**Hand-over note: manual hydraulic stacker**

I visited a distributor who supplies small machine shops and stores. Their people lift dies, motors and crates onto benches by hand or wait for a forklift. They want a hand-pushed stacker with forks, raised by a foot-pumped hydraulic unit. They would take 2,000 a year, at a middle price.

**Loads**
- Rated load 400 kg, on skids 700 mm wide and 500 mm deep, weight near the middle.
- Between the skid's runners is a clear opening 600 mm wide and 100 mm high, with no bottom boards.
- Loose motors and boxes too, which need a flat surface at least 500 mm wide and 550 mm deep.
- Benches are up to 1,250 mm high, and open for the first 100 mm above the floor.

**Site**
- Dry indoor workshops with smooth floors that fall up to 3 degrees. It must not tip there with the load at the top.
- Doorways are 800 mm wide, and the wheels may point any way. Beams hang at 2.0 m; no part of the machine may reach them, at any lift height.
- It travels between sites by van: 120 kg at most.

**Use**
- One person, about 20 lifts a day, and no greasing between yearly services.
- At most 350 N on the pedal, and 100 strokes from floor to bench.
- Lowering at 0.2 m/s or less with a full load, stopping by itself when the operator lets go.
- It must refuse to lift 550 kg.
- Anything flexible that carries the load must break at no less than five times its highest working pull.

**Our shop**
We fabricate workshop handling gear and have a small machining section. We have no deep-hole drilling and no budget for large press tools.

**Design reasoning**

**What the brief asks of the structure**

I place the centre of the rated 400 kg (3,920 N) 300 mm ahead of the fork heels. That covers a 500 mm skid, with 50 mm for careless placing. Three cases govern: the overhanging load bending the mast, the raised load pressing on the ram, and the raised load on a sloping floor.

**1. Wheels under the load**

A counterbalanced truck needs no legs, but 400 kg at 250 mm ahead of its front axle makes 100 kg·m. A 120 kg truck would need its own centre of mass 0.83 m behind that axle. I therefore run two legs under the forks. The front axles are 108 mm beyond the rated load's centre, so the load stands inside the wheelbase.

The forks are inverted channels that drop over the legs. With 75 mm rollers and 5 mm sheet, the fork top comes down to 85 mm and leaves 5 mm above the rollers. The forks also come fully down when slid between the legs, but not in positions between these two.

Each leg is 50 x 40 x 3 tube in S355. A front wheel takes 1.67 kN of the payload. Where the leg stands alone, 446 mm behind the axle, that gives 1,670 x 446 / 5,700 mm³ = 131 MPa, before the truck's own weight.

**2. Reaching the bench under a 2 m beam**

A skid's runners hang 100 mm below the fork tops, so these must reach 1,350 mm to clear the bench. A single-stage ram that pushes the carriage directly needs 1,265 mm of stroke. Its closed length is at least as much, so it would stand over 2.5 m high when raised. I put a sprocket on the ram and lead a chain over it, from the mast to the carriage. The carriage moves twice as far as the ram: 707.5 mm of stroke lifts the forks from 85 to 1,500 mm. The head on the ram then reaches 1,761 mm, and the mast 1,714 mm.

The chain is 10B-1, which breaks at 22.2 kN.

**3. A mast that is also the track**

One S355 tube, 35 x 6, is bent into both columns and the top loop. Concave rollers grip the columns, so no rolled mast channels are needed. Thinner uprights stand 117 mm behind and stiffen the columns.

The rated load acts 417.5 mm ahead of the chain: 3,920 x 417.5 = 1.64 kN·m. If each column took half of it in bending alone, the stress would be 820,000 / 3,424 mm³ = 239 MPa, against a yield of 355. At 20 lifts a day, the welds on the columns can crack well below yield. Their fatigue life has to be worked out with the uprights' share, and the tube or joints strengthened if it is too short. The rollers are 140 mm apart in height, so each carries about 5.8 kN from the payload. The upper ones run behind the columns and the lower ones in front.

At full lift the upper rollers reach 1,626 mm, where the straight part of the column ends. This fixes the mast's height.

**4. Forks that slide, and a loose deck**

The forks hang on a 25 mm C45 shaft and lean on the lower cross member. Each pulls on the shaft with about 6.9 kN. A plate in the middle of the carriage supports the shaft. Without it, forks set over the legs would bend the shaft with 6,900 x 78 = 538 N·m, or 351 MPa, and forks set closer together would bend it more. With a rigid plate and both forks equally far from it, the worst position leaves 0.192 x 6,900 x 283 = 375 N·m, or 244 MPa, against a yield of about 305 for normalised C45. The plate and its cross members give, which eases the bending at the plate but adds to it under the forks. This and unevenly set forks are still to be calculated, and the shaft thickened if it comes too near yield.

The blade is 5 mm mild steel, 110 wide and 40 deep. Where its side gussets end, it sees 1,960 x 198 / 4,100 mm³ = 95 MPa.

For loose goods, a 580 x 560 mm deck lies on the forks. Two slots near its side edges, with "400 kg" to be painted beside them (not in the model yet), mark its middle: a full load's centre may stand no further out. Three box ribs, 286 mm long, centre it between them. A hook behind the lower cross member keeps it from being dragged off; tipped up 15 degrees, it comes free.

**5. Ram, plunger and pedal**

- **Ram:** 28 mm, hard-chromed C45. Lifting the rated load takes an estimated 183 bar with friction, or 18.3 x 616 mm² = 11.3 kN. As a free column, 820 mm from gland to sprocket pin, the ram buckles at about 23 kN. A 25 mm ram would buckle at 14.5 kN. The 28 mm one bears only twice its working force, where cylinder makers usually ask 3.5 times, so this need is missed. The sum must be redone with the chain steadying the head, and a thicker ram fitted if it still falls short. That takes a wider tube, gland and tank, a thicker plunger to keep within 100 strokes, and a lower relief setting to go on refusing 550 kg. The model has none of this yet, and its release waits for the sum.
- **Plunger:** 15 mm with 26.6 mm of stroke, which lifts the forks 15.3 mm. Its force is 18.3 x 176.7 = 3.23 kN. The pedal's leverage is 12.5, so the foot pushes 259 N, and an estimated 290 N with spring and friction. A 20 mm plunger would take 460 N. A 12 mm one needs 130 strokes to the bench.
- **Pressure tube:** 38 x 3 in S355. At the relief setting of 210 bar the hoop stress is 21 x 32 / 6 = 112 MPa. The oil tank is a 60 mm tube around it.
- **Guidance:** a ring 32 mm long on the ram's tail stops it at the gland. Together they guide the ram over 65 mm at full lift.

**6. Letting down without a drop**

A knob on a long rod unscrews the rod from a 4 mm ball. Oil returns to the tank through a 0.8 mm throttle. A torsion spring turns the rod shut when the hand lets go. At about 140 bar, friction left out, the throttle passes some 54 cm³/s, which lowers the forks at about 0.18 m/s.

**7. One valve block without deep drilling**

Both check valves, the relief valve, the release valve and the galleries are cross-drilled in one S355 block. The longest slender hole is the 4.3 mm relief seat, about 14 diameters deep. The bore above the throttle is 12 mm, so that the drill's holder can enter and only 10 mm of the 0.8 mm drill stands out. The 3.5 mm tank holes cross their galleries out of reach of a hand tool, so the block is sent out for thermal deburring and then washed.

**How the pieces are made, at 2,000 a year**

- **Legs, cross members, fork heels:** sawn from stock tube. Ledges and mast feet are sawn from angle.
- **Side plates, ties, gussets, cheeks:** laser cut.
- **Fork blades, deck, arm strips, hoods:** laser cut and folded, with inner radii of at least the sheet's thickness. No press tools are needed.
- **Mast loop, handle, pedal lever:** mandrel bent, with a straight between bends.
- **Base, carriage, forks, pump body:** MIG welded in jigs and powder coated. The mast is chromed after welding, since rollers run on it.
- **Ram and plunger:** turned, ground undersize, then hard chromed.
- **Rocker:** cast steel, because it joins the lever's seat, the roller fork and the pivot in one piece. Its holes are finished afterwards.
- **Knob:** moulded ABS.
- **Bought:** front rollers, braked 125 mm castors, chain, dry bushes, seals, balls, plugs, circlips and fasteners.

**Order of assembly**

1. Weld and finish the base, mast, carriage, forks, deck and pump body. Fit rollers and castors to the base.
2. Fit the guide rollers to the carriage and slide it onto the columns from below.
3. Fit valves, ram, gland, plunger, pedal and release rod to the hydraulic unit.
4. Bring the unit up into the mast and bolt it to the cross bar.
5. Set the mast on the base, with the block over its peg, and fit four M10 bolts.
6. Fit head, sprocket, chain and cover.
7. Hang the forks on their shaft and hook the deck on.
8. Fill with 0.8 litre of ISO VG 32, bleed under the gland, set the fork height at the chain anchors and test at rated load.

**Check against the brief**

- 400 kg, 500 mm skid: not yet shown in full, with the load's centre at 300 mm: the ram's reserve against buckling is **missed** and holds up the release, as do the open sums for the mast's fatigue and the fork shaft's support; proof load to be tested.
- Skid opening 600 x 100 mm: met, 530 x 85 mm with the forks over the legs.
- Flat surface: met, 550 x 580 mm between the bent edges. The deck's middle is at the rated 300 mm ahead of the heels, where a 650 mm deck would have it at 335, and is marked as the limit for a full load's centre; at the front edge, 182 mm beyond the front axles, such a load would tip the truck. The deck's strength under a load that stands between the forks is to be tested.
- Bench at 1,250 mm: met; with the forks at 1,500 mm, a skid's runners are at 1,400 mm, which leaves 150 mm for the sag under load. Legs and rollers pass under it at 75 mm.
- 3 degree floor, load at the top: to be tested; estimated limit 6 degrees.
- 800 mm doorway: met, 705 mm with both castors and their brake pedals swung out.
- 2.0 m beams: met, 1,761 mm at full lift.
- 120 kg: estimated 102 kg, to be weighed.
- Pedal force: to be tested; estimated 290 N at 400 kg.
- 100 strokes: met by calculation, 83 to the bench.
- Lowering at 0.2 m/s, self-stopping: to be tested; estimated 0.18 m/s or less.
- Refuses 550 kg: to be tested; the relief should open at about 470 kg at the rated centre. Friction left out, 550 kg needs only some 190 bar, so the 210 bar setting counts on friction. It has to be corrected from pressures measured with the load close to the heels, where the rollers drag least.
- No greasing between services: dry bushes in guide rollers, sprocket, pump roller and rocker, whose pivot pin would otherwise turn in bare cast steel; wear to be tested. The chain is oiled at the yearly service.
- Five times the working pull: **missed**. Holding the load, the factor is about 5.2. While lifting, roller friction raises the pull to an estimated 5.4 kN, and the factor falls to 4.1. A full five needs a 27 kN chain, with a larger sprocket and head. A 12B-1, which breaks at 28.9 kN, would give 28.9 / 5.4 = 5.35. How it runs on and off its sprocket, and how its thicker anchors are kept from turning, has to be worked out; the pull must be measured at rated load, since so thin a margin rests on an estimate. The model still has the 10B-1, and this too holds up its release.
- Middle price: not costed.

design.py (build123d, millimetres) builds the pieces and their assembly, and ends with product, the parts list, where each made piece names the folder of its shop programs. Its other words: bodies: what moves as one, the first standing still; joins: how the copies of a body hold; joints: a tree, each at 0 in the pose drawn; stops: copies that meet at the end of a range; loops: pins that close a linkage; couples: gears, screws, belts and cables; followers: pushed along until they touch; springs: their two ends; order: each copy with the way it comes from, and how far; show: about six seconds of the product at work; carries: the load of its use; yearly: how many are made in a year; spec: the ratings, loads, sizes and flows of such a product. Part 1 of 3:

FILE: design.py
"""Manual hydraulic stacker: 400 kg, forks from 85 to 1500 mm, pedal pump, 2:1 chain."""
from math import asin, atan2, cos, degrees, hypot, pi, radians, sin, sqrt, tan

from build123d import *


UP = (Align.CENTER, Align.CENTER, Align.MIN)
DOWN = (Align.CENTER, Align.CENTER, Align.MAX)
X, Y, Z = Vector(1, 0, 0), Vector(0, 1, 0), Vector(0, 0, 1)
SIDES = (-1, 1)  # near, far
SHEET, THIN = 5, 2.5  # usual plates; each is bent to an inner radius of its thickness
BOX_WALL, BOX_R = 3, 6  # all rectangular tube
CONE = tan(radians(31))  # a drill's point, per unit of radius
DRAFT = tan(radians(3))
PLAY = 0.05  # comes off every shaft that runs or slips in
PLATING = 0.015  # hard chrome on ram and plunger, which are ground smaller by it
LUG_PLAY, END_PLAY = 0.4, 1.2  # of a pin in welded lugs: across, along
CLIPS = {12: (11.5, 1, 1.7), 20: (19, 1.2, 2.2), 25: (23.9, 1.2, 2.3)}  # DIN 471: groove, thickness, mean width
PIN_END = 3.5  # beyond what a pin holds
CLEAR = {6: 6.6, 8: 9, 10: 11, 12: 12.5}  # holes for bolts
COARSE, FINE = {8: 1.25, 12: 1.75}, 1.5  # thread pitches
RUN_OUT = 3  # length of a thread's relief, and of the core hole beyond a tap

RATED, BAR, RELIEF_BAR = 3920, 183, 210  # newtons on the forks; oil pressure that lifts them, with the friction of rollers and seals; the relief valve's setting

# Mast; x = 0 is the columns' axis
COLUMN_D, COLUMN_WALL, COLUMN_Y, COLUMN_FOOT = 35, 6, 255, 27
LOOP_Z, LOOP_X, LOOP_R = 1696, 258, 70
INNER_Y = COLUMN_Y - COLUMN_D / 2  # the plane that columns and uprights touch
UPRIGHT_D, UPRIGHT_WALL, UPRIGHT_X = 27, 3, 117
UPRIGHT_Y = INNER_Y + UPRIGHT_D / 2
HANDLE_Z, HANDLE_R = 995, 60
COPE = 8  # a coped tube ends this far short of the other's axis
TIE_Z, TIE_H, TIE_T, TIE_X = 740, 50, 8, (-14, 129)
BAR_W, BAR_H, BAR_X = 30, 50, 71
FOOT_X, FOOT_W, FOOT_H, FOOT_T, FOOT_MITRE = (-14, 168), 60, 40, 7, 45  # rolled angle
FOOT_BOLTS = (70, 130)

# Base: it stands at 10 degrees empty or with the load low, and at 6 with the rated load at full height
LEG_W, LEG_H, LEG_Z, LEG_X = 50, 40, 45, (-505, 28)
BASE_Y = INNER_Y - 1  # the columns straddle it
LEG_Y, LEG_TOP = BASE_Y - SHEET - LEG_W / 2, LEG_Z + LEG_H / 2
CROSS_W = 80
WHEEL_D, WHEEL_W, WHEEL_X, WHEEL_RIM, AXLE_D = 75, 40, -546, 59, 20
CHEEK_L, CHEEK_Z, CHEEK_LOBE = 98, (-10, 31), 20  # about the axle
ARM_TOP, ARM_KNEE, ARM_SLOPE = 186, -39, 72
ARM_BROW = ARM_KNEE + (ARM_TOP - LEG_TOP) / tan(radians(ARM_SLOPE))
STRIP_T, BROW_R = 8, 26
BOSS_D, BOSS_BORE, BOSS_H, BOSS_X = 34, 17, 36, 187
BOSS_Y = BASE_Y - SHEET / 2
ANGLE_W, ANGLE_L = 40, 35  # ledges and cylinder tabs
LEDGE_RELIEF = (12, 0.3)  # takes the rolled angle's root radius from under the column
SHELF_L, SHELF_W, PEG_X, PEG_D, PEG_HOLE, PEG_L = 110, 150, 8, 10, 9.96, 12
CASTOR_D, CASTOR_W, CASTOR_H, CASTOR_TRAIL, CASTOR_RACE, CASTOR_FORK, CASTOR_STEM = 125, 40, 152, 40, 92, 72, 55
CASTOR_TURN = (-100, -62)

# Carriage; heights count from the forks' top
FORK_LOW, FORK_Z, FORK_HIGH = 85, 668, 1500  # lowest with the forks set over the legs or between them
PLATE_T, PLATE_Y, PLATE_FRONT, PLATE_Z = 12, 277, -139, (-34, 148)
MEMBER_W, MEMBER_H, MEMBER_X, MEMBER_Z = 30, 50, -73, (16, 115)
MEMBER_BACK = (0, 3)  # the heels lean on the lower member and stay clear of the upper
LUG_W, LUG_T = 120, 8  # chain lug and centre plate
LUG_Z = MEMBER_Z[0] + MEMBER_H / 2
ROLLER_D, ROLLER_THROAT, ROLLER_GROOVE, ROLLER_W = 46, 36, 17.7, 26
ROLLER_MID = 6.5  # its inner side ends this near the throat, 11 from ties and feet, and passes their welds
ROLLER_X = (COLUMN_D + ROLLER_THROAT) / 2
ROLLERS = [(ROLLER_X, 126), (-ROLLER_X, -14)]
FLOAT, ROLLER_WASHER = 1, (8.4, 30, 1.5)  # the roller's play each way along the stub
BUSH = (20, 23, 25)  # wrapped bush: bore, outside, length
STUB_HOLE, STUB_COLLAR, STUB_TAP = 22, (32, 1.5), 17  # the collar takes the side thrust
STUB_BEVEL, STUB_ROOT = 5, 0.8  # the weld fills the bevel and is dressed flush; radius at the collar
ROLLER_Y = COLUMN_Y - ROLLER_MID  # its inner face
STUB_L = PLATE_Y + PLATE_T - ROLLER_Y + FLOAT
KEEPER_D, KEEPER_L, KEEPERS = 14, 32, [(-27, 126), (27, 16)]  # pins opposite the rollers keep the carriage on the columns
FORK_Y, FORK_W, FORK_TIP, FORK_DEEP, FORK_NOSE = 205, 110, -740, 40, (32, 26)
HEEL_W, HEEL_H, SHAFT_HOLE = 50, 142, 25.5
HEEL_X = MEMBER_X - (MEMBER_W + HEEL_W) / 2 - 0.2
SHAFT_D, SHAFT_Z, GUSSET_X = 25, 112, -240
PLATFORM_L, PLATFORM_W, PLATFORM_H, PLATFORM_X, PLATFORM_TILT = 580, 560, 19, -148, 15
BRACKET_L, BRACKET_W, BRACKET_X = 70, 286, (-75, -280, -485)  # from the platform's rear edge
HOOK_W, HOOK_LIP, HOOK_PLAY = 70, 10, 2  # its lip's top, above the forks

# Chain 10B-1 to ISO 606, and the head on the ram
PITCH, CHAIN_ROLLER, CHAIN_PIN, CHAIN_H, CHAIN_WAIST = 15.875, 10.16, 5.08, 14.73, 11.8
CHAIN_GAP, CHAIN_INNER, CHAIN_OUTER, CHAIN_OVER = 9.65, 13.28, 16.6, 19.6  # widths
TEETH, RUNS = 18, (31, 33)  # pitches behind and in front of the ram
LINKS = sum(RUNS) + TEETH // 2
PITCH_R = PITCH / 2 / sin(pi / TEETH)
SPROCKET_D, TOOTH_W, TOOTH_SEAT, TOOTH_FLANK, HUB_D, HUB_W = 98, 9.1, 5.15, 25, 44, 29
RAM_X, SPROCKET_Z = 25, 1279
HEAD_R, HEAD_LOW, HEAD_SEAM, HEAD_CORNER, SOCKET_W, SOCKET_H = 66, -76, -17, 20, 30, 24
HEAD_BOLT = HEAD_LOW + SOCKET_H / 2
COVER_T, COVER_WRAP = 2, 70
COVER_W = SOCKET_W + 2 * SHEET + 2 * COVER_T + 1
ANCHOR_D, ANCHOR_HEAD, ANCHOR_EYE, ANCHOR_HOLE, ANCHOR_L, ANCHOR_THREAD = 13, 20, 8, 5.2, 98, 76

# Cylinder
BLOCK_X, BLOCK_Y, BLOCK_H = (-8, 125), (-74, 64), 40
BLOCK_Z = LEG_TOP + SHEET + BLOCK_H  # its top
TUBE_SUNK, TANK_SUNK, TUBE_PLAY = 5, 1.5, 0.2  # the seats that centre both tubes
WELL_D, WELL_SUNK = 33, 17  # takes the ram's tail when the forks are down
TUBE_Z, FLOOR_Z = BLOCK_Z - TUBE_SUNK, BLOCK_Z - WELL_SUNK
STROKE, RAM_UP = (FORK_HIGH - FORK_LOW) / 2, (FORK_Z - FORK_LOW) / 2
RAM_D, RAM_SPIGOT, RAM_THREAD, RAM_TAIL = 28, 16, 16, 34
RAM_GROUND = RAM_D - PLAY - 2 * PLATING
RAM_L = SPROCKET_Z + HEAD_LOW - RAM_UP - FLOOR_Z  # to its shoulder
RING_D, RING_H, RING_PIN = 31.6, 32, (4, 30)  # it runs in the pressure tube: at full lift ring and gland guide the ram over 65 mm
RING_PIN_Z = RAM_TAIL - RING_H / 2 - 3
GLAND_Z = FLOOR_Z + RAM_TAIL + STROKE
GLAND_NOSE, GLAND_THREAD, GLAND_FLANGE, GLAND_STEPS = 40, 48, 54, (12, 24, 27, 40)
GLAND_SEALS = {"nose": (36, 3, 6.4), "ram": (38, 17, 25), "wiper": (36, 33, 38)}  # groove: diameter, from, to; the ram's is to ISO 5597
CUP_H, CUP_LIP, WIPER_MOUTH = 7, 0.35, 32.5  # the U-cup's height, and how far each lip is pressed in; room for the wiper's lip
GLAND_RELIEF, RAM_RELIEF = (GLAND_THREAD - 2.5, *GLAND_STEPS[1:3]), (RAM_THREAD - 2.5, RAM_TAIL - RUN_OUT, RAM_TAIL)
GLAND_HOOK = (5, 4)  # holes for a hook spanner: diameter, depth
TUBE_D, TUBE_WALL, TANK_D, TANK_WALL = 38, 3, 60, 2.5
TOP_D, TOP_H, TOP_SEAT, TOP_THREAD, TOP_PROUD = TANK_D - 2 * TANK_WALL - 0.3, 54, 5, 14, 44
TOP_RELIEF = (GLAND_THREAD + 0.5, TOP_H - TOP_THREAD - RUN_OUT, TOP_H - TOP_THREAD)
TOP_Z = GLAND_Z + GLAND_STEPS[2] - TOP_H
TUBE_L, TANK_L = TOP_Z + TOP_SEAT - TUBE_Z, TOP_Z + TOP_H - TOP_PROUD - BLOCK_Z
BLEED_D, BLEED_TAP, BLEED_FACE, BLEED_AT = 6, 11, 12, Vector(0, 26.5, GLAND_Z - TOP_Z - 5)  # the screw that lets the air out, just under the gland
FILL_Z, FILL_D, FILL_SPIGOT, FILL_L = 785, 22, 17, 13
TAB_HOLE_Y, TAB_HOLE, KEY_HOLE = 54, 11, 15  # a wide hole takes up the weldments' stray; the screw's head passes through the bar's rear wall

# Pump and pedal
PIVOT, PIVOT_D, PIVOT_BUSH, PEDAL_SWING = (75, 190), 12, (12, 14, 25), 52
CAM_AT, CAM_D, CAM_BUSH = (26, 16), 22, (12, 14, 12)  # pressure roller, from the pivot
PUMP_STROKE = CAM_AT[1] - hypot(*CAM_AT) * sin(atan2(CAM_AT[1], CAM_AT[0]) - radians(PEDAL_SWING))
PUMP_X, PLUNGER_D, STEM_D, STEM_L, PLUNGER_SEAL = 104, 15, 12, 17, (10.6, 12, 16.8)
PLUNGER_GROUND, BACK_UP = PLUNGER_D - PLAY - 2 * PLATING, 1.4  # the ring behind its O-ring
BARREL_D, BARREL_SUNK, BARREL_L, BARREL_FLANGE = 23, 20, 52, (32, 3)
PLUNGER_Z = BLOCK_Z - BARREL_SUNK + PUMP_STROKE
PLUNGER_L = PIVOT[1] + CAM_AT[1] - CAM_D / 2 - PLUNGER_Z
CAP_D, CAP_BORE, CAP_H, CAP_T = 34, 31, 24, 3
CAP_Z, STEM_CLIP = PLUNGER_Z + PLUNGER_L - STEM_L, PLUNGER_L - STEM_L + CAP_T + 0.1
PUMP_SPRING = (3, 30, CAP_Z - BLOCK_Z - BARREL_FLANGE[1])  # wire, outside, fitted length
ROCKER_W, ROCKER_T, ROCKER_SLOT, SEAT_AT, SEAT_D, SEAT_Y, STOP_Z = 26, 25, 13.5, (12.5, 108), 35, 15, 58
EAR_Y, EAR_H = (ROCKER_W + SHEET + END_PLAY) / 2, 80
LEVER_D, LEVER_WALL, LEVER_R, LEVER_RISE, LEVER_SPLAY, LEVER_RUNS = 25, 3, 50, 15, 6, (76, 229, 104)
SEAT_BORE, DOG_T, DOG_R, DOG_TAIL = LEVER_D + 0.4, 8, 21, (23, 39)  # the lever turns in its seat, and its dog bears on the rocker's lug
WAVE, SHIM = (25.3, 35, 0.4, 1.2), (25.1, 35, 1)  # bore, outside, thickness, working height
LEVER_END, LEVER_PIN = -SEAT_Y - 19, -SEAT_Y - WAVE[3] - SHIM[2] - RING_PIN[0] / 2
GRIP_D, GRIP_BORE, GRIP_L, GRIP_END = 35, 23.8, 108, 5

# Valves, in the block: depths count from the face that is drilled
GALLERY_Z, RETURN_Z = -29, -12
TANK_R, TANK_HOLE = 25.5, 3.5  # inside the tank's wall, and 1.75 clear of the pressure tube's 3 mm fillet weld
CHECK_DEPTH, CHECK_SEAT, CHECK_BALL = 30, 6, 8
RELIEF_BORE, RELIEF_DEPTH, RELIEF_SEAT, RELIEF_SPRING = 10.5, 48, 4.3, (2, 10, 20)
ADJUSTER_AT, ADJUSTER_L = 13, 10  # it runs in the plug's thread
RELEASE_BORE, RELEASE_DEPTH, RELEASE_SEAT, RELEASE_BALL = 12, 16.5, 2, 4  # the bore takes the throttle drill's holder
THROTTLE = (0.8, 22, 26.5)  # diameter, from, to: the rated load comes down at about 0.17 m/s
PLUGS = {12: (1.5, 12, 17, 6), 10: (1, 8, 14, 5)}  # DIN 908: pitch, length, collar, key
SEAL_T = 1.5

# Release; lengths count along the rod from the block's top
ROD_AT, ROD_LEAN, ROD_D, ROD_LAND, ROD_TIP, ROD_TURN = (40, -55), 13, 12, 9, 6, 75
ROD_STEPS, ROD_SEAL = (-2, 26, 49), (6, 9, 11.8)  # land, thread, its end; groove
NECK_D, NECK_SUNK, NECK_L, NECK_TAP = 20, 4, 44, 22
GUIDE_AT, COLLAR_D, COLLAR_H, COLLARS_AT, POST_R = 224, 24, 12, (214, 252), 20
COIL_WIRE, COIL_R, COIL_PITCH, COIL_TURNS, COIL_LEGS = 2, 9, 2.2, 7, (19, 10, 9)
KNOB_AT, KNOB_D, KNOB_H, KNOB_HUB = 637, 76, 23, 28
KNOB_WALL, KNOB_BORE, KNOB_PIN, KNOB_PIN_D = 3, 40, -17, 4


def polar(r, angle):
    return Vector(r, 0).rotate(Axis.Z, angle)


def along(point, direction, x_dir=None):
    """The place whose z axis runs along a direction."""
    direction = Vector(direction)
    return Plane(Vector(point), x_dir or (Y if abs(direction.X) > 0.9 else X), direction).location


def seat_depth(depth, bore, seat):
    """How deep the edge lies where a seat hole meets the drill's cone."""
    return depth + (bore - seat) / 2 * CONE


def ball_depth(depth, bore, seat, ball):
    return seat_depth(depth, bore, seat) - sqrt(ball**2 - seat**2) / 2


ROD = Pos(*ROD_AT, 0) * Rot(Y=ROD_LEAN)  # in the block
ROD_START = RELEASE_BALL / 2 - ball_depth(RELEASE_DEPTH, RELEASE_BORE, RELEASE_SEAT, RELEASE_BALL)
ROD_END = KNOB_AT - KNOB_HUB + KNOB_BORE - 2
RETURN_X = ROD_AT[0] + RETURN_Z * tan(radians(ROD_LEAN))
RETURN_Y = -sqrt(TANK_R**2 - (RETURN_X - RAM_X) ** 2)
REAR, (NEAR, FAR) = BLOCK_X[1], BLOCK_Y
SEATS = [(RAM_X, TANK_D + TUBE_PLAY, TANK_SUNK), (RAM_X, TUBE_D + TUBE_PLAY, TUBE_SUNK), (RAM_X, WELL_D, WELL_SUNK), (PUMP_X, BARREL_D, BARREL_SUNK)]  # x, diameter, depth
PORTS = {  # mouth, way in, drills (diameter, depth), taps (diameter, pitch, depth)
    "inlet valve": ((REAR, 0, GALLERY_Z), -X, [(10.5, CHECK_DEPTH), (CHECK_SEAT, REAR - RAM_X - TANK_R + 1)], [(12, 1.5, 13)]),
    "outlet valve": ((PUMP_X, NEAR, GALLERY_Z), Y, [(10.5, CHECK_DEPTH), (CHECK_SEAT, -NEAR - 1)], [(12, 1.5, 13)]),
    "relief valve": ((PUMP_X, FAR, GALLERY_Z), -Y, [(RELIEF_BORE, RELIEF_DEPTH), (RELIEF_SEAT, FAR - 3)], [(12, 1.5, ADJUSTER_AT + ADJUSTER_L + 2)]),
    "pressure gallery": ((REAR, ROD_AT[1], GALLERY_Z), -X, [(9, REAR - RAM_X)], [(10, 1, 9)]),
    "ram gallery": ((RAM_X, NEAR, GALLERY_Z), Y, [(9, -NEAR - 10)], [(10, 1, 9)]),
    "relief return": ((REAR, TANK_R, GALLERY_Z), -X, [(9, REAR - RAM_X)], [(10, 1, 9)]),
    "release return": ((RETURN_X, NEAR, RETURN_Z), Y, [(9, 11), (5, RETURN_Y - NEAR + 1)], [(10, 1, 9)]),
    "ram feed": ((RAM_X, -12, 0), -Z, [(5, -GALLERY_Z)], []),
    "suction": ((RAM_X + TANK_R, 0, 0), -Z, [(TANK_HOLE, -GALLERY_Z)], []),
    "relief drain": ((RAM_X, TANK_R, 0), -Z, [(TANK_HOLE, -GALLERY_Z)], []),
    "release drain": ((RETURN_X, RETURN_Y, 0), -Z, [(TANK_HOLE, 1 - RETURN_Z)], []),
    "pump feed": ((PUMP_X, 0, 0), -Z, [(5, -GALLERY_Z)], []),
    "peg hole": ((PEG_X, 0, -BLOCK_H), Z, [(10.5, 9)], []),
    "release valve": ((*ROD_AT, 0), -ROD.z_axis.direction, [(RELEASE_BORE, RELEASE_DEPTH), (RELEASE_SEAT, THROTTLE[1]), THROTTLE[::2]], []),
}


# Features that many pieces share; each works in the builder that is open
def turn(*outline):
    """Revolves a half section, given as (diameter, height), about z."""
    with BuildSketch(Plane.XZ) as section:
        Polygon(*[(d / 2, z) for d, z in outline], align=None)
    revolve(section.sketch, Axis.Z)


def groove(outside, root, start, end):
    with BuildSketch(Plane.XY.offset(start)) as ring:
        Circle(outside / 2)
        Circle(root / 2, mode=Mode.SUBTRACT)
    extrude(ring.sketch, end - start, mode=Mode.SUBTRACT)


def through(d, point, direction):
    with Locations(along(point, direction)):
        Cylinder(d / 2, 200, mode=Mode.SUBTRACT)


def drilled(d, depth, point, direction):
    with Locations(along(point, direction)):
        Cylinder(d / 2, depth, align=UP, mode=Mode.SUBTRACT)
    with Locations(along(point, direction) * Pos(Z=depth)):
        Cone(d / 2, 0, d / 2 * CONE, align=UP, mode=Mode.SUBTRACT)


def sleeve(bore, outside, length):
    with BuildPart() as part:
        Cylinder(outside / 2, length, align=UP)
        Cylinder(bore / 2, length, align=UP, mode=Mode.SUBTRACT)
    return part.part


def box_tube(w, h, length):
    """Rectangular tube along z, about its middle."""
    with BuildPart() as tube:
        with BuildSketch():
            RectangleRounded(w, h, BOX_R)
            RectangleRounded(w - 2 * BOX_WALL, h - 2 * BOX_WALL, BOX_R - BOX_WALL, mode=Mode.SUBTRACT)
        extrude(amount=length / 2, both=True)
    return tube.part


def channel(w, h, t, plane, length):
    """Sheet folded to a U: its back lies on the plane's x axis, its legs point to -y."""
    with BuildSketch(plane) as section:
        with Locations((0, -h)):
            RectangleRounded(w, 2 * h, 2 * t)
            RectangleRounded(w - 2 * t, 2 * h - 2 * t, t, mode=Mode.SUBTRACT)
        Rectangle(w, h, align=(Align.CENTER, Align.MAX), mode=Mode.INTERSECT)
    extrude(section.sketch, length)


def side_view(outline, width, mode=Mode.ADD):
    """Extrudes an outline of (x, z) or (x, z, radius) both ways from y = 0."""
    with BuildSketch(Plane.XZ) as view:
        Polygon(*[p[:2] for p in outline])
        for x, z, r in [p for p in outline if len(p) == 3]:
            fillet(view.vertices().sort_by_distance((x, z))[0], r)
    extrude(view.sketch, width / 2, both=True, mode=mode)


def clip_groove(d, face, way=1):
    """Diameter, from, to."""
    root, t, _ = CLIPS[d]
    return root, *sorted((face, face + way * (t + 0.1)))


def make_pin(d, grip, play=PLAY):
    """A pin with a circlip groove at each end of its grip, about its middle."""
    end = grip / 2 + PIN_END
    with BuildPart() as pin:
        Cylinder((d - play) / 2, 2 * end)
        chamfer(pin.edges().filter_by(GeomType.CIRCLE), 0.5)
        for s in SIDES:
            groove(d + 1, *clip_groove(d, s * grip / 2, s))
    return pin.part


PINS = {"Wheel axle": (AXLE_D, LEG_W + 2 * SHEET + END_PLAY), "Fork shaft": (SHAFT_D, 2 * (PLATE_Y + PLATE_T) + END_PLAY, 0), "Sprocket pin": (BUSH[0], COVER_W + END_PLAY),
        "Pivot pin": (PIVOT_D, 2 * EAR_Y + SHEET + END_PLAY), "Roller pin": (CAM_BUSH[0], ROCKER_W + 0.6)}  # diameter, grip


# Base
def make_leg():
    return box_tube(LEG_W, LEG_H, LEG_X[1] - LEG_X[0])


def make_cross_tube():
    return box_tube(CROSS_W, LEG_H, 2 * LEG_Y - LEG_W)


def make_wheel_cheek():
    (low, high), end = CHEEK_Z, CHEEK_L / 2
    with BuildPart() as cheek:
        side_view([(-end, low, 3), (-24, low), (0, -CHEEK_LOBE, 24), (24, low), (end, low), (end, high), (-end, high, 3)], SHEET)
        through(AXLE_D + LUG_PLAY, (0, 0, 0), Y)
    return cheek.part

def make_nose_plate():
    """Welded between the cheeks, since the brake can't fold so deep a U"""
    with BuildPart() as nose:
        Box(SHEET, LEG_W, CHEEK_Z[1] - CHEEK_Z[0] - 2)
    return nose.part


def make_arm_plate():
    low, nose, rear, neck = LEG_TOP - LEG_H, -100, BOSS_X - BOSS_D / 2, CASTOR_H
    with BuildPart() as plate:
        side_view([(nose, low), (24, low), (49, 106, 15), (140, neck, 15), (rear, neck), (rear, ARM_TOP), (ARM_BROW, ARM_TOP, BROW_R), (ARM_KNEE, LEG_TOP, SHEET), (nose, LEG_TOP)], SHEET)
    return plate.part


def make_arm_web():
    with BuildPart() as web:
        side_view([(ARM_KNEE, LEG_TOP), (LEG_X[1], LEG_TOP), (49, 112, 15), (145, 168), (145, ARM_TOP), (ARM_BROW, ARM_TOP, BROW_R)], SHEET)
    return web.part

def make_arm_strip(side):
    """Closes the arm's front and top, and wraps the castor's boss."""
    start, inward = Vector(ARM_KNEE, LEG_TOP) + polar(STRIP_T / tan(radians(ARM_SLOPE)), ARM_SLOPE), polar(STRIP_T, ARM_SLOPE - 90)
    mitre = STRIP_T * tan(radians(ARM_SLOPE / 2))
    with BuildPart() as strip:
        side_view([(start.X, start.Y), (start.X + inward.X, start.Y + inward.Y), (ARM_BROW + mitre, ARM_TOP - STRIP_T, BROW_R - STRIP_T), (BOSS_X, ARM_TOP - STRIP_T), (BOSS_X, ARM_TOP), (ARM_BROW, ARM_TOP, BROW_R)], LEG_W)
        with BuildSketch(Plane.XY.offset(ARM_TOP)):
            with Locations((BOSS_X, side * (BOSS_Y - LEG_Y))):
                Circle(BOSS_D / 2)
            with Locations(*[(x, 0) for x in FOOT_BOLTS]):
                Circle(CLEAR[10] / 2)
            with Locations((BOSS_X, -side * LEG_W / 2)):
                Polygon((-38, 0), (0, -28), (38, 0), (0, 28))
        extrude(amount=-STRIP_T, mode=Mode.SUBTRACT)
    return strip.part


def make_castor_boss():
    return sleeve(BOSS_BORE, BOSS_D, BOSS_H)


def angle_cleat():
    with BuildPart() as angle:
        with BuildSketch():
            Polygon((0, 0), (ANGLE_W, 0), (ANGLE_W, SHEET), (SHEET, SHEET), (SHEET, ANGLE_W), (0, ANGLE_W))
        extrude(amount=ANGLE_L / 2, both=True)
    return angle.part


def make_ledge():
    """The welding jig sets its seat from the arm's top, on which the mast's foot lies."""
    with BuildPart() as ledge:
        add(angle_cleat())
        with Locations((SHEET, SHEET)):
            Box(*LEDGE_RELIEF, ANGLE_L, align=(Align.MIN, Align.MAX, Align.CENTER), mode=Mode.SUBTRACT)
    return ledge.part


def make_shelf():
    with BuildPart() as shelf:
        with BuildSketch():
            with Locations((BLOCK_X[0] + SHELF_L / 2, 0)):
                RectangleRounded(SHELF_L, SHELF_W, 10)
            with Locations((PEG_X, 0)):
                Circle(PEG_HOLE / 2, mode=Mode.SUBTRACT)
        extrude(amount=SHEET)
    return shelf.part


# Mast
def bent_tube(corners, radius, d, wall):
    with BuildLine() as path:
        FilletPolyline(*corners, radius=radius)
    with BuildSketch(Plane(corners[0], z_dir=corners[1] - corners[0])) as section:
        Circle(d / 2)
        Circle(d / 2 - wall, mode=Mode.SUBTRACT)
    sweep(section.sketch, path.wire())


LOOP_CORNERS = [Vector(x, s * COLUMN_Y, z) for s in SIDES for x, z in [(0, COLUMN_FOOT), (0, LOOP_Z), (LOOP_X, LOOP_Z)][::-s]]
HANDLE_CORNERS = [Vector(x, s * UPRIGHT_Y, 0) for s in SIDES for x in (COPE, LOOP_X - UPRIGHT_X)[::-s]]


def make_mast_loop():
    with BuildPart() as loop:
        bent_tube(LOOP_CORNERS, LOOP_R, COLUMN_D, COLUMN_WALL)
    return loop.part


def upright_blank():
    return sleeve(UPRIGHT_D - 2 * UPRIGHT_WALL, UPRIGHT_D, LOOP_Z - ARM_TOP - COPE)


def make_upright():
    with BuildPart() as upright:
        add(upright_blank())
        through(COLUMN_D, (0, COLUMN_Y - UPRIGHT_Y, LOOP_Z - ARM_TOP), X)
    return upright.part


def make_handle():
    with BuildPart() as handle:
        bent_tube(HANDLE_CORNERS, HANDLE_R, UPRIGHT_D, UPRIGHT_WALL)
        for s in SIDES:
            through(UPRIGHT_D, (0, s * UPRIGHT_Y, 0), Z)
    return handle.part


def make_tie():
    with BuildPart() as tie:
        side_view([(x, s * TIE_H / 2, 2) for s in SIDES for x in TIE_X[::s]], TIE_T)
    return tie.part


def make_cross_bar():
    with BuildPart() as bar:
        add(box_tube(BAR_W, BAR_H, 2 * (INNER_Y - TIE_T)))
        through(CLEAR[12], (RAM_X + PITCH_R - BAR_X, 0, 0), Y)
        for s in SIDES:
            through(CLEAR[8], (0, 0, s * TAB_HOLE_Y), X)
            drilled(KEY_HOLE, 2 * BOX_WALL, (BAR_W / 2, 0, s * TAB_HOLE_Y), -X)
    return bar.part


def make_foot(side):
    """The far one runs along -x, and is turned round to fit."""
    front, rear = FOOT_X
    with BuildPart() as foot:
        with BuildSketch(Plane.YZ):
            Polygon((0, 0), (FOOT_W, 0), (FOOT_W, FOOT_T), (FOOT_T, FOOT_T), (FOOT_T, FOOT_H), (0, FOOT_H))
        extrude(amount=rear, both=True)
        side_view([(-side * x, z) for x, z in [(front, 0), (rear, 0), (rear - FOOT_H * tan(radians(FOOT_MITRE)), FOOT_H), (front, FOOT_H)][::-side]], 2 * FOOT_W, Mode.INTERSECT)
        for x in FOOT_BOLTS:
            through(CLEAR[10], (-side * x, INNER_Y - LEG_Y, 0), Z)
    return foot.part


# Carriage, forks and platform
def make_side_plate():
    low, high = PLATE_Z
    with BuildPart() as plate:
        side_view([(PLATE_FRONT, low, 6), (8, low, 25), (48, 4, 20), (48, 36, 18), (10, 36, 12), (10, 108, 12), (53, 108, 19), (53, high, 19), (PLATE_FRONT, high, 6)], PLATE_T)
        through(SHAFT_HOLE, (HEEL_X, 0, SHAFT_Z), Y)
        for x, z in ROLLERS:
            through(STUB_HOLE, (x, 0, z), Y)
    return plate.part


def make_cross_member():
    return box_tube(MEMBER_W, MEMBER_H, 2 * PLATE_Y)


def make_chain_lug():
    front, back, rear = MEMBER_X - 9, MEMBER_X + MEMBER_W / 2, RAM_X - TANK_D / 2 - 4
    with BuildPart() as lug:
        with BuildSketch() as flat:
            Polygon(*[(x, s * y) for s in SIDES for x, y in [(front, LUG_W / 2), (back, LUG_W / 2), (rear, 25)][::-s]])
            fillet(flat.vertices(), 4)
            with Locations((RAM_X - PITCH_R, 0)):
                Circle(CLEAR[12] / 2, mode=Mode.SUBTRACT)
        extrude(amount=LUG_T)
    return lug.part


def make_centre_plate():
    """Carries the fork shaft's middle, and ties the two cross members together"""
    (face, back), r = (MEMBER_X + s * MEMBER_W / 2 for s in SIDES), 21
    upper = face + MEMBER_BACK[1]
    foot, low, high = MEMBER_Z[0] - 15, LUG_Z + LUG_T + 0.5, MEMBER_Z[1] - MEMBER_H / 2 - 0.5
    with BuildPart() as plate:
        side_view([(face - 15, foot, 5), (face, foot), (face, low), (back, low), (back, high), (upper, high), (upper, SHAFT_Z + r), (HEEL_X - r, SHAFT_Z + r, r - 1), (HEEL_X - r, SHAFT_Z - r, r)], LUG_T)
        through(SHAFT_HOLE, (HEEL_X, 0, SHAFT_Z), Y)
    return plate.part


def make_stub_axle():
    spigot, (collar, thick), seat = STUB_HOLE - 0.2, STUB_COLLAR, BUSH[0] - PLAY
    with BuildPart() as stub:
        turn((0, 0), (spigot - 2 * STUB_BEVEL, 0), (spigot, STUB_BEVEL), (spigot, PLATE_T), (collar, PLATE_T), (collar, PLATE_T + thick), (seat, PLATE_T + thick), (seat, STUB_L - 0.5), (seat - 1, STUB_L), (0, STUB_L))
        fillet(stub.edges().filter_by_position(Axis.Z, PLATE_T + thick, PLATE_T + thick).sort_by(Edge.radius)[0], STUB_ROOT)
        drilled(6.8, STUB_TAP + RUN_OUT, (0, 0, STUB_L), -Z)
        groove(8, 6, STUB_L - STUB_TAP, STUB_L)
    return stub.part


def make_keeper_pin():
    with BuildPart() as pin:
        Cylinder(KEEPER_D / 2, KEEPER_L, align=UP)
    return pin.part


def make_guide_roller():
    with BuildPart() as roller:
        add(sleeve(BUSH[1], ROLLER_D, ROLLER_W))
        with Locations((0, 0, ROLLER_MID)):
            Torus(ROLLER_THROAT / 2 + ROLLER_GROOVE, ROLLER_GROOVE, mode=Mode.SUBTRACT)
    return roller.part


def make_fork_blade():
    rear = HEEL_X + HEEL_W / 2
    with BuildPart() as blade:
        channel(FORK_W, FORK_DEEP, SHEET, Plane.YZ.offset(FORK_TIP), rear - FORK_TIP)
        side_view([(FORK_TIP, 0), (FORK_TIP, -2 * SHEET - 1), (FORK_TIP + FORK_NOSE[0], -FORK_NOSE[1]), (GUSSET_X, -FORK_DEEP), (rear, -FORK_DEEP), (rear, 0)], FORK_W, Mode.INTERSECT)
    return blade.part


def make_fork_heel():
    """Its rear seam is ground flush, where it leans on the cross member."""
    with BuildPart() as heel:
        add(box_tube(HEEL_W, FORK_W, HEEL_H))
        through(SHAFT_HOLE, (0, 0, SHAFT_Z - HEEL_H / 2), Y)
    return heel.part


def make_heel_cap():
    with BuildPart() as cap:
        with BuildSketch():
            RectangleRounded(HEEL_W - 2, FORK_W - 2, BOX_R - 1)
        extrude(amount=SHEET)
    return cap.part


def make_fork_gusset():
    rear, front, low = HEEL_X + HEEL_W / 2 - 5, HEEL_X - HEEL_W / 2 + 3, 1 - FORK_DEEP
    with BuildPart() as gusset:
        side_view([(GUSSET_X, low, 2), (rear, low, 2), (rear, 50, 2), (HEEL_X - 3, 50, 2), (front, 8), (front, -4, 3), (GUSSET_X, -4, 2)], SHEET)
    return gusset.part


def make_platform():
    with BuildPart() as platform:
        channel(PLATFORM_W, PLATFORM_H, THIN, Plane((-PLATFORM_L, 0, THIN), Y, X), PLATFORM_L)
        with Locations(*[(-PLATFORM_L / 2, s * (PLATFORM_W / 2 - 20), 0) for s in SIDES]):  # slots that mark the limit for a full load's centre
            Box(4, 24, 4 * THIN, mode=Mode.SUBTRACT)
    return platform.part


def make_platform_bracket():
    """Welded on by its legs, it makes a box across the gap between the forks, and keeps the platform central"""
    with BuildPart() as bracket:
        channel(BRACKET_L, PLATFORM_H, THIN, Plane((0, -BRACKET_W / 2, -PLATFORM_H), X, Y), BRACKET_W)
    return bracket.part


def make_platform_hook():
    """Passes under the lower cross member and stands up behind it; it lets go only when the platform is tipped up"""
    front, lip, top = BRACKET_X[0] - BRACKET_L / 2, MEMBER_X + MEMBER_W / 2 + HOOK_PLAY - PLATFORM_X, -PLATFORM_H
    with BuildPart() as hook:
        side_view([(front, top), (front, top - SHEET), (lip + SHEET, top - SHEET, 2 * SHEET), (lip + SHEET, HOOK_LIP), (lip, HOOK_LIP), (lip, top, SHEET)], HOOK_W)
    return hook.part


# Head and chain anchors
def make_head_cheek():
    with BuildPart() as cheek:
        side_view([(HEAD_SEAM, HEAD_LOW), (HEAD_R - HEAD_CORNER, HEAD_LOW, 15), (HEAD_R, HEAD_LOW + HEAD_CORNER), (HEAD_R, HEAD_R, HEAD_R), (HEAD_SEAM, HEAD_R)], SHEET)
        through(BUSH[0] + LUG_PLAY, (0, 0, 0), Y)
        through(CLEAR[6], (0, 0, HEAD_BOLT), Y)
    return cheek.part


def make_head_hood():
    inner, low = HEAD_R - COVER_T, HEAD_LOW + HEAD_CORNER
    with BuildPart() as hood:
        side_view([(inner, low), (HEAD_R, low), (HEAD_R, HEAD_R, HEAD_R), (HEAD_SEAM, HEAD_R), (HEAD_SEAM, inner), (inner, inner, inner)], SOCKET_W)
    return hood.part


def make_head_socket():
    with BuildPart() as socket:
        Box(SOCKET_W, SOCKET_W, SOCKET_H)
        through(RAM_SPIGOT, (0, 0, 0), Z)
        through(CLEAR[6], (0, 0, 0), Y)
    return socket.part


def make_head_cover():
    seam = HEAD_SEAM - 1
    with BuildPart() as cover:
        with BuildSketch(Plane.XZ):
            Circle(HEAD_R)
            Polygon((-HEAD_R, 0), (seam, 0), (seam, HEAD_R), (-HEAD_R, HEAD_R), mode=Mode.INTERSECT)
            Polygon((-HEAD_R, HEAD_LOW + HEAD_CORNER), (HEAD_CORNER - HEAD_R, HEAD_LOW), (seam, HEAD_LOW), (seam, 0), (-HEAD_R, 0))
            for z, r in ((0, 14), (HEAD_BOLT, 10)):  # ears
                with Locations((seam / 2, z)):
                    SlotCenterToCenter(-seam, 2 * r)
            with Locations((seam - 8, 0)):  # the slit round the upper ear's root
                Rectangle(8, 50, mode=Mode.SUBTRACT)
            with Locations((seam - 6, 0)):
                Rectangle(4, 44)
        extrude(amount=COVER_T / 2, both=True)
        through(BUSH[0] + 2 * LUG_PLAY, (0, 0, 0), Y)
        through(7, (0, 0, HEAD_BOLT), Y)
    return cover.part


def make_cover_hood():
    """Closes the cover's rim, from the chain's way out up to the head's hood."""
    def skin(r):
        end = polar(r, 180 - COVER_WRAP) + polar(2 * COVER_T, 90 - COVER_WRAP)
        return [(-r, HEAD_LOW + HEAD_CORNER), (-r, r * tan(radians(COVER_WRAP / 2)), r), (end.X, end.Y)]

    with BuildPart() as hood:
        side_view(skin(HEAD_R - COVER_T) + skin(HEAD_R)[::-1], COVER_W - 2 * COVER_T)
    return hood.part


def tooth_gap(inset=0):
    """The ends of a gap's straight flank, about its roller; the gap opens along x."""
    seat = polar(TOOTH_SEAT - inset, 90 + TOOTH_FLANK)
    return seat + polar(CHAIN_ROLLER, TOOTH_FLANK), seat


def sprocket_blank():
    with BuildPart() as blank:
        Cylinder(SPROCKET_D / 2, TOOTH_W)
        Cylinder(HUB_D / 2, HUB_W)
        Hole(BUSH[1] / 2)
    return blank.part


def make_sprocket():
    with BuildPart() as sprocket:
        add(sprocket_blank())
        with BuildSketch():
            with PolarLocations(PITCH_R, TEETH):
                Circle(TOOTH_SEAT)
                Polygon(*[(p.X, s * p.Y) for s in SIDES for p in tooth_gap()[::s]])
        extrude(amount=TOOTH_W, both=True, mode=Mode.SUBTRACT)
    return sprocket.part


def make_chain_anchor():
    """Its eye, at the origin, goes between the plates of a connecting link."""
    low, neck = ANCHOR_EYE - ANCHOR_L, ANCHOR_EYE - ANCHOR_HEAD
    with BuildPart() as anchor:
        turn((0, low), (10, low), (12, low + 1), (12, neck), (ANCHOR_D, neck), (ANCHOR_D, ANCHOR_EYE - 1), (ANCHOR_D - 2, ANCHOR_EYE), (0, ANCHOR_EYE))
        through(ANCHOR_HOLE, (0, 0, 0), Y)
    return anchor.part


# Hydraulic unit
def make_valve_block():
    """Thermal deburring takes the burrs off its crossing holes; it is then washed, and its seats are coined."""
    with BuildPart() as block:
        with Locations((sum(BLOCK_X) / 2, sum(BLOCK_Y) / 2)):
            Box(REAR - BLOCK_X[0], FAR - NEAR, BLOCK_H, align=DOWN)
        for x, d, depth in SEATS:
            with Locations((x, 0)):
                Cylinder(d / 2, depth, align=DOWN, mode=Mode.SUBTRACT)
        with Locations(ROD):
            Cylinder(NECK_D / 2, 2 * NECK_SUNK, mode=Mode.SUBTRACT)
        for mouth, way, drills, taps in PORTS.values():
            for d, depth in drills:
                drilled(d, depth, mouth, way)
            for d, pitch, depth in taps:
                with Locations(along(mouth, way)):
                    Cylinder(d / 2, depth, align=UP, mode=Mode.SUBTRACT)
    return block.part


def make_pressure_tube():
    return sleeve(TUBE_D - 2 * TUBE_WALL, TUBE_D, TUBE_L)


def make_tank_tube():
    with BuildPart() as tank:
        with Locations((0, 0, -TANK_SUNK)):
            add(sleeve(TANK_D - 2 * TANK_WALL, TANK_D, TANK_L + TANK_SUNK))
        drilled(FILL_SPIGOT, 10, (0, TANK_D / 2, FILL_Z - BLOCK_Z), -Y)
    return tank.part


def cylinder_top_blank():
    (root, low, high), seat, bore, floor = TOP_RELIEF, TUBE_D + TUBE_PLAY, TUBE_D - 2 * TUBE_WALL, GLAND_Z - TOP_Z - 1
    with BuildPart() as top:
        turn((seat, 0), (TOP_D, 0), (TOP_D, TOP_H - 0.5), (TOP_D - 1, TOP_H), (GLAND_THREAD, TOP_H), (GLAND_THREAD, low),
             (GLAND_NOSE + 1.5, low), (GLAND_NOSE, low - 2), (GLAND_NOSE, floor), (bore, floor), (bore, TOP_SEAT), (seat, TOP_SEAT))
        groove(root, GLAND_NOSE, low, high)
    return top.part


def make_cylinder_top():
    with BuildPart() as top:
        add(cylinder_top_blank())
        with Locations(along(BLEED_AT, Y)):
            Cylinder(BLEED_FACE / 2, 2, align=UP, mode=Mode.SUBTRACT)
            Cylinder(BLEED_D / 2, BLEED_TAP + RUN_OUT, align=DOWN, mode=Mode.SUBTRACT)
    return top.part


def make_gland():
    nose, _, relief, top = GLAND_STEPS
    d = GLAND_NOSE - PLAY
    with BuildPart() as gland:
        turn((RAM_D, 0), (d - 1, 0), (d, 1), (d, nose), (GLAND_THREAD - 2, nose), (GLAND_THREAD, nose + 1), (GLAND_THREAD, relief), (GLAND_FLANGE, relief), (GLAND_FLANGE, top - 1), (GLAND_FLANGE - 2, top), (RAM_D, top))
        groove(WIPER_MOUTH, RAM_D - 1, GLAND_SEALS["wiper"][2], top)
        groove(GLAND_THREAD + 1, *GLAND_RELIEF)
        groove(GLAND_THREAD, *GLAND_SEALS["nose"])
        for root, start, end in (GLAND_SEALS["ram"], GLAND_SEALS["wiper"]):
            groove(root, RAM_D - 1, start, end)
        for s in SIDES:
            drilled(*GLAND_HOOK, (0, s * GLAND_FLANGE / 2, (relief + top) / 2), -s * Y)
    return gland.part

def make_ram():
    d, spigot, top = RAM_GROUND, RAM_SPIGOT - 2 * PLAY, RAM_L + SOCKET_H - 1
    with BuildPart() as ram:
        turn((0, 0), (RAM_THREAD - 3, 0), (RAM_THREAD, 1.5), (RAM_THREAD, RAM_TAIL), (d, RAM_TAIL), (d, RAM_L - 4), (d - 3, RAM_L), (spigot, RAM_L), (spigot, top - 1), (spigot - 2, top), (0, top))
        groove(RAM_THREAD + 1, *RAM_RELIEF)
        through(CLEAR[6], (0, 0, RAM_L + SOCKET_H / 2), Y)
        through(RING_PIN[0], (0, 0, RING_PIN_Z), Y)
    return ram.part


def make_stop_ring():
    with BuildPart() as ring:
        add(sleeve(RAM_THREAD, RING_D, RING_H))
        chamfer(ring.edges().filter_by(GeomType.CIRCLE).group_by(Edge.radius)[-1], 0.5)
        through(RING_PIN[0], (0, 0, RING_PIN_Z - RAM_TAIL + RING_H), Y)
    return ring.part


def make_fill_boss():
    with BuildPart() as boss:
        turn((12, -TANK_WALL), (FILL_SPIGOT - 0.2, -TANK_WALL), (FILL_SPIGOT - 0.2, 0), (FILL_D, 0), (FILL_D, FILL_L), (12, FILL_L))
    return boss.part


def make_cylinder_tab():
    with BuildPart() as tab:
        add(angle_cleat())
        through(TAB_HOLE, (TAB_HOLE_Y - TANK_D / 2, 0, 0), Y)
    return tab.part

def make_pump_barrel():
    spigot, (flange, thick) = BARREL_D - 2 * PLAY, BARREL_FLANGE
    low, top = -BARREL_SUNK + 0.5, BARREL_L - BARREL_SUNK
    with BuildPart() as barrel:
        turn((PLUNGER_D, low), (spigot, low), (spigot, 0), (flange, 0), (flange, thick), (spigot, thick), (spigot, top), (PLUNGER_D + 1.5, top), (PLUNGER_D, top - 2))
    return barrel.part


def make_plunger():
    d, stem, shoulder = PLUNGER_GROUND, STEM_D - PLAY, PLUNGER_L - STEM_L
    with BuildPart() as plunger:
        turn((0, 0), (d - 1, 0), (d, 1), (d, shoulder), (stem, shoulder), (stem, PLUNGER_L - 0.5), (stem - 1, PLUNGER_L), (0, PLUNGER_L))
        groove(d + 1, *PLUNGER_SEAL)
        groove(d, *clip_groove(STEM_D, STEM_CLIP))
    return plunger.part


def make_spring_cap():
    with BuildPart() as cap:
        turn((STEM_D + 0.2, 0), (CAP_BORE, 0), (CAP_BORE, CAP_T - CAP_H), (CAP_D, CAP_T - CAP_H), (CAP_D, CAP_T - 1), (CAP_D - 2, CAP_T), (STEM_D + 0.2, CAP_T))
    return cap.part


def make_spring(wire, outside, length):
    return sleeve(outside - 2 * wire, outside, length)


CHECK_AT = ball_depth(CHECK_DEPTH, 10.5, CHECK_SEAT, CHECK_BALL)
CHECK_SPRING = (0.5, 7, CHECK_AT - sqrt(CHECK_BALL**2 - 6**2) / 2 - PLUGS[12][1] + SEAL_T)
CONE_AT = ADJUSTER_AT + ADJUSTER_L + RELIEF_SPRING[2]
CONE_D, CONE_STEM, CONE_TIP = 9.5, (5, 6), 3
CONE_SEAT = seat_depth(RELIEF_DEPTH, RELIEF_BORE, RELIEF_SEAT) - CONE_AT
CONE_FACE = [(d, CONE_SEAT + (RELIEF_SEAT - d) / 2 / tan(radians(30))) for d in (CONE_D, CONE_TIP)]


def make_relief_cone():
    stem, length = CONE_STEM
    with BuildPart() as cone:
        turn((0, -length), (stem, -length), (stem, 0), (CONE_D, 0), *CONE_FACE, (0, CONE_FACE[1][1]))
    return cone.part


# Pedal
def make_pedal_ear():
    front = RAM_X + sqrt((TANK_D / 2) ** 2 - (EAR_Y - SHEET / 2) ** 2) - PIVOT[0]
    with BuildPart() as ear:
        side_view([(front, -EAR_H / 2), (12, -9, 10), (12, 9, 10), (front, EAR_H / 2)], SHEET)
        through(PIVOT_D + LUG_PLAY, (0, 0, 0), Y)
    return ear.part


def roller_slot():
    with BuildPart() as slot:
        with Locations((CAM_AT[0] - CAM_D / 2 - 2, 0, CAM_AT[1] + CAM_D / 2 + 2)):
            Box(80, ROCKER_SLOT, 50, align=(Align.MIN, Align.CENTER, Align.MAX))
        fillet(slot.edges() - slot.faces().sort_by(Axis.X)[-1].edges(), 1)
    return slot.part


def rocker_casting():
    """One casting with the lever's seat, and the lug for its dog."""
    seat, (high, low) = Vector(SEAT_AT[0], 0, SEAT_AT[1]), DOG_TAIL
    with BuildPart() as rocker:
        side_view([(0, 0), (ROCKER_T, CAM_AT[1]), (ROCKER_T, 80), (ROCKER_T - 3, SEAT_AT[1]), (3, SEAT_AT[1]), (0, 80)], ROCKER_W)
        with BuildSketch(Plane.XZ):
            SlotCenterPoint(Vector(CAM_AT) / 2, CAM_AT, CAM_D)
        extrude(amount=ROCKER_W / 2, both=True)
        with Locations(along(seat, Y)):
            Cylinder(SEAT_D / 2, 2 * SEAT_Y)
        with Locations(seat - Z * low):
            Box(SEAT_AT[0], SEAT_Y + DOG_T, low - high, align=(Align.MAX, Align.MIN, Align.MIN))
        add(roller_slot(), mode=Mode.SUBTRACT)
        through(SEAT_BORE, seat, Y)
    return rocker.part


def make_rocker():
    with BuildPart() as rocker:
        add(rocker_casting())
        through(PIVOT_BUSH[1], (0, 0, 0), Y)
        through(CAM_BUSH[0], (CAM_AT[0], 0, CAM_AT[1]), Y)
        through(8, (0, 0, STOP_Z), X)
    return rocker.part


def lever_corners():
    first, second = (LEVER_R * tan(radians(90 + s * LEVER_SPLAY) / 2) for s in SIDES)
    start = Vector(0, LEVER_END)
    knee = start + Y * (LEVER_RUNS[0] + first)
    apex = knee + polar(first + LEVER_RUNS[1] + second, LEVER_SPLAY)
    return start, knee, apex, apex - Y * (second + LEVER_RUNS[2])


def make_pedal_lever():
    with BuildPart() as lever:
        bent_tube(lever_corners(), LEVER_R, LEVER_D, LEVER_WALL)
        through(RING_PIN[0], (0, LEVER_PIN, 0), Z)
    return lever.part


def make_lever_dog():
    """Welded on the lever, on the side away from the seat: it passes the foot's push to the rocker, and lets the lever fold up."""
    tail = DOG_TAIL[1]
    with BuildPart() as dog:
        side_view([(0, 0), (0, -tail, 1), (DOG_R / 2, -tail, 4), (DOG_R - 0.5, 0)], DOG_T)
        Cylinder(DOG_R, DOG_T, rotation=(90, 0, 0))
        through(SEAT_BORE, (0, 0, 0), Y)
    return dog.part


def make_pedal_grip():
    with BuildPart() as grip:
        turn((7, -GRIP_END), (GRIP_D, -GRIP_END), (GRIP_D, GRIP_L - GRIP_END), (GRIP_BORE, GRIP_L - GRIP_END), (GRIP_BORE, 0), (7, 0))
        fillet(grip.edges().filter_by(GeomType.CIRCLE).group_by(Edge.radius)[-1], 2)
    return grip.part


def make_pressure_roller():
    return sleeve(CAM_BUSH[1], CAM_D, CAM_BUSH[2])


# Release
TANK_AT = Vector((RAM_X - ROD_AT[0]) / cos(radians(ROD_LEAN)) - GUIDE_AT * tan(radians(ROD_LEAN)), -ROD_AT[1])  # in the guide's plane
POST_TURN = degrees(atan2(TANK_AT.Y, TANK_AT.X))
COIL_TURN = POST_TURN + 90 - degrees(asin((COIL_R + COIL_WIRE / 2 + 4.25) / POST_R))  # its lower leg leans on the post's head
COIL_HOOK = Vector(COIL_R, COIL_LEGS[1] + 2 * COIL_WIRE)
SCREW_TURNS = (POST_TURN - ROD_TURN - degrees(asin(6.75 / POST_R)),  # meets the post when the valve is open
               COIL_TURN + degrees(atan2(COIL_HOOK.Y, COIL_HOOK.X) - asin((5 + COIL_WIRE) / 2 / COIL_HOOK.length)))  # is pushed by the spring


def make_release_neck():
    d, top = NECK_D - 2 * PLAY, NECK_L - NECK_SUNK
    with BuildPart() as neck:
        turn((ROD_LAND, -NECK_SUNK), (d, -NECK_SUNK), (d, top - 1), (d - 2, top), (ROD_D, top), (ROD_D, top - NECK_TAP), (ROD_LAND, top - NECK_TAP))
        drilled(10.2, NECK_TAP + RUN_OUT, (0, 0, top), -Z)
    return neck.part


def make_release_rod():
    (land, thread, _), d = ROD_STEPS, ROD_LAND - PLAY
    with BuildPart() as rod:
        turn((0, ROD_START), (ROD_TIP, ROD_START), (ROD_TIP, land), (d - 1, land), (d, land + 1), (d, thread), (ROD_D, thread + 1.5), (ROD_D, ROD_END), (0, ROD_END))
        groove(ROD_LAND, *ROD_SEAL)
        through(KNOB_PIN_D, (0, 0, KNOB_AT + KNOB_PIN), Y)
    return rod.part


def make_rod_guide():
    with BuildPart() as guide:
        with BuildSketch() as flat:
            SlotCenterPoint(TANK_AT / 2, TANK_AT, COLLAR_D + 4)
            with Locations(TANK_AT):
                Circle(TANK_D / 2 + 1.4, mode=Mode.SUBTRACT)
            fillet(flat.vertices().sort_by_distance(TANK_AT)[:2], 1)
            Circle(ROD_D / 2 + 0.25, mode=Mode.SUBTRACT)
            with Locations(polar(POST_R, POST_TURN)):
                Circle(5 / 2, mode=Mode.SUBTRACT)
        extrude(amount=SHEET / 2, both=True)
    return guide.part


def make_rod_collar():
    with BuildPart() as collar:
        Cylinder(COLLAR_D / 2, COLLAR_H)
        Hole(ROD_D / 2 + PLAY)
        with Locations(along((0, 0, 0), X)):
            Cylinder(5 / 2, COLLAR_D, align=UP, mode=Mode.SUBTRACT)
    return collar.part


def make_release_spring():
    """The coils are drawn as a plain ring; the upper leg ends in a hook along the axis."""
    r, high = COIL_WIRE / 2, COIL_PITCH * COIL_TURNS
    legs = [[(COIL_R, 0, 0), (COIL_R, -COIL_LEGS[0], 0)], [(COIL_R, 0, high), (COIL_R, COIL_HOOK.Y, high), (COIL_R, COIL_HOOK.Y, high + 2 * COIL_WIRE + COIL_LEGS[2])]]
    with BuildPart() as spring:
        with Locations((0, 0, -r - 0.02)):
            add(sleeve(2 * (COIL_R - r) - 0.04, 2 * (COIL_R + r) + 0.04, high + COIL_WIRE + 0.04))
        for leg in legs:
            with BuildLine() as path:
                FilletPolyline(*leg, radius=2 * COIL_WIRE) if leg[2:] else Line(*leg)
            with BuildSketch(Plane(leg[0], z_dir=Y)):
                Circle(r)
            sweep(path=path.wire())
    return spring.part


def knob_dome(inset):
    """The knob's head, or with an inset its hollow: a drafted dome with five finger notches."""
    r, high, notch = KNOB_D / 2 - inset, KNOB_H - inset, 14 + inset
    with BuildPart() as dome:
        Cone(r, r - high * DRAFT, high, align=UP)
        fillet(dome.edges().group_by(Axis.Z)[-1], 16 - inset)
        with PolarLocations(KNOB_D / 2 + 10, 5, 36):
            Cone(notch, notch + high * DRAFT, high, align=UP, mode=Mode.SUBTRACT)
    return dome.part


def knob_moulding():
    top = KNOB_H - KNOB_WALL
    with BuildPart() as knob:
        add(knob_dome(0))
        add(knob_dome(KNOB_WALL), mode=Mode.SUBTRACT)
        turn((ROD_D - 0.5, -KNOB_HUB), (ROD_D + 6, -KNOB_HUB), (ROD_D + 8, top), (ROD_D - 1.5, top))
    return knob.part


def make_knob():
    with BuildPart() as knob:
        add(knob_moulding())
        drilled(ROD_D, KNOB_BORE, (0, 0, -KNOB_HUB), Z)
        through(KNOB_PIN_D, (0, 0, KNOB_PIN), Y)
    return knob.part


# Bought parts
def hexagon(flats, height, z=0):
    with BuildPart(mode=Mode.PRIVATE) as head:
        with BuildSketch(Plane.XY.offset(z)):
            RegularPolygon(flats / 2, 6, major_radius=False)
        extrude(amount=height)
        with Locations((0, 0, z)):
            Cone(flats / 2 + 1.7 * height, flats / 2 - 0.2, height, align=UP, mode=Mode.INTERSECT)
    add(head.part)


def key_socket(flats, z, depth):
    with BuildSketch(Plane.XY.offset(z)) as key:
        RegularPolygon(flats / 2, 6, major_radius=False)
    extrude(key.sketch, -depth, mode=Mode.SUBTRACT)


HEX = {6: (10, 4, 5.2, 7), 8: (13, 5.3, 6.8, 9.2), 10: (16, 6.4, 8.4, 11.4), 12: (18, 7.5, 10.8, 14.4), 16: (24, 10, 12.8, 19.2)}  # flats, head, nut, lock nut
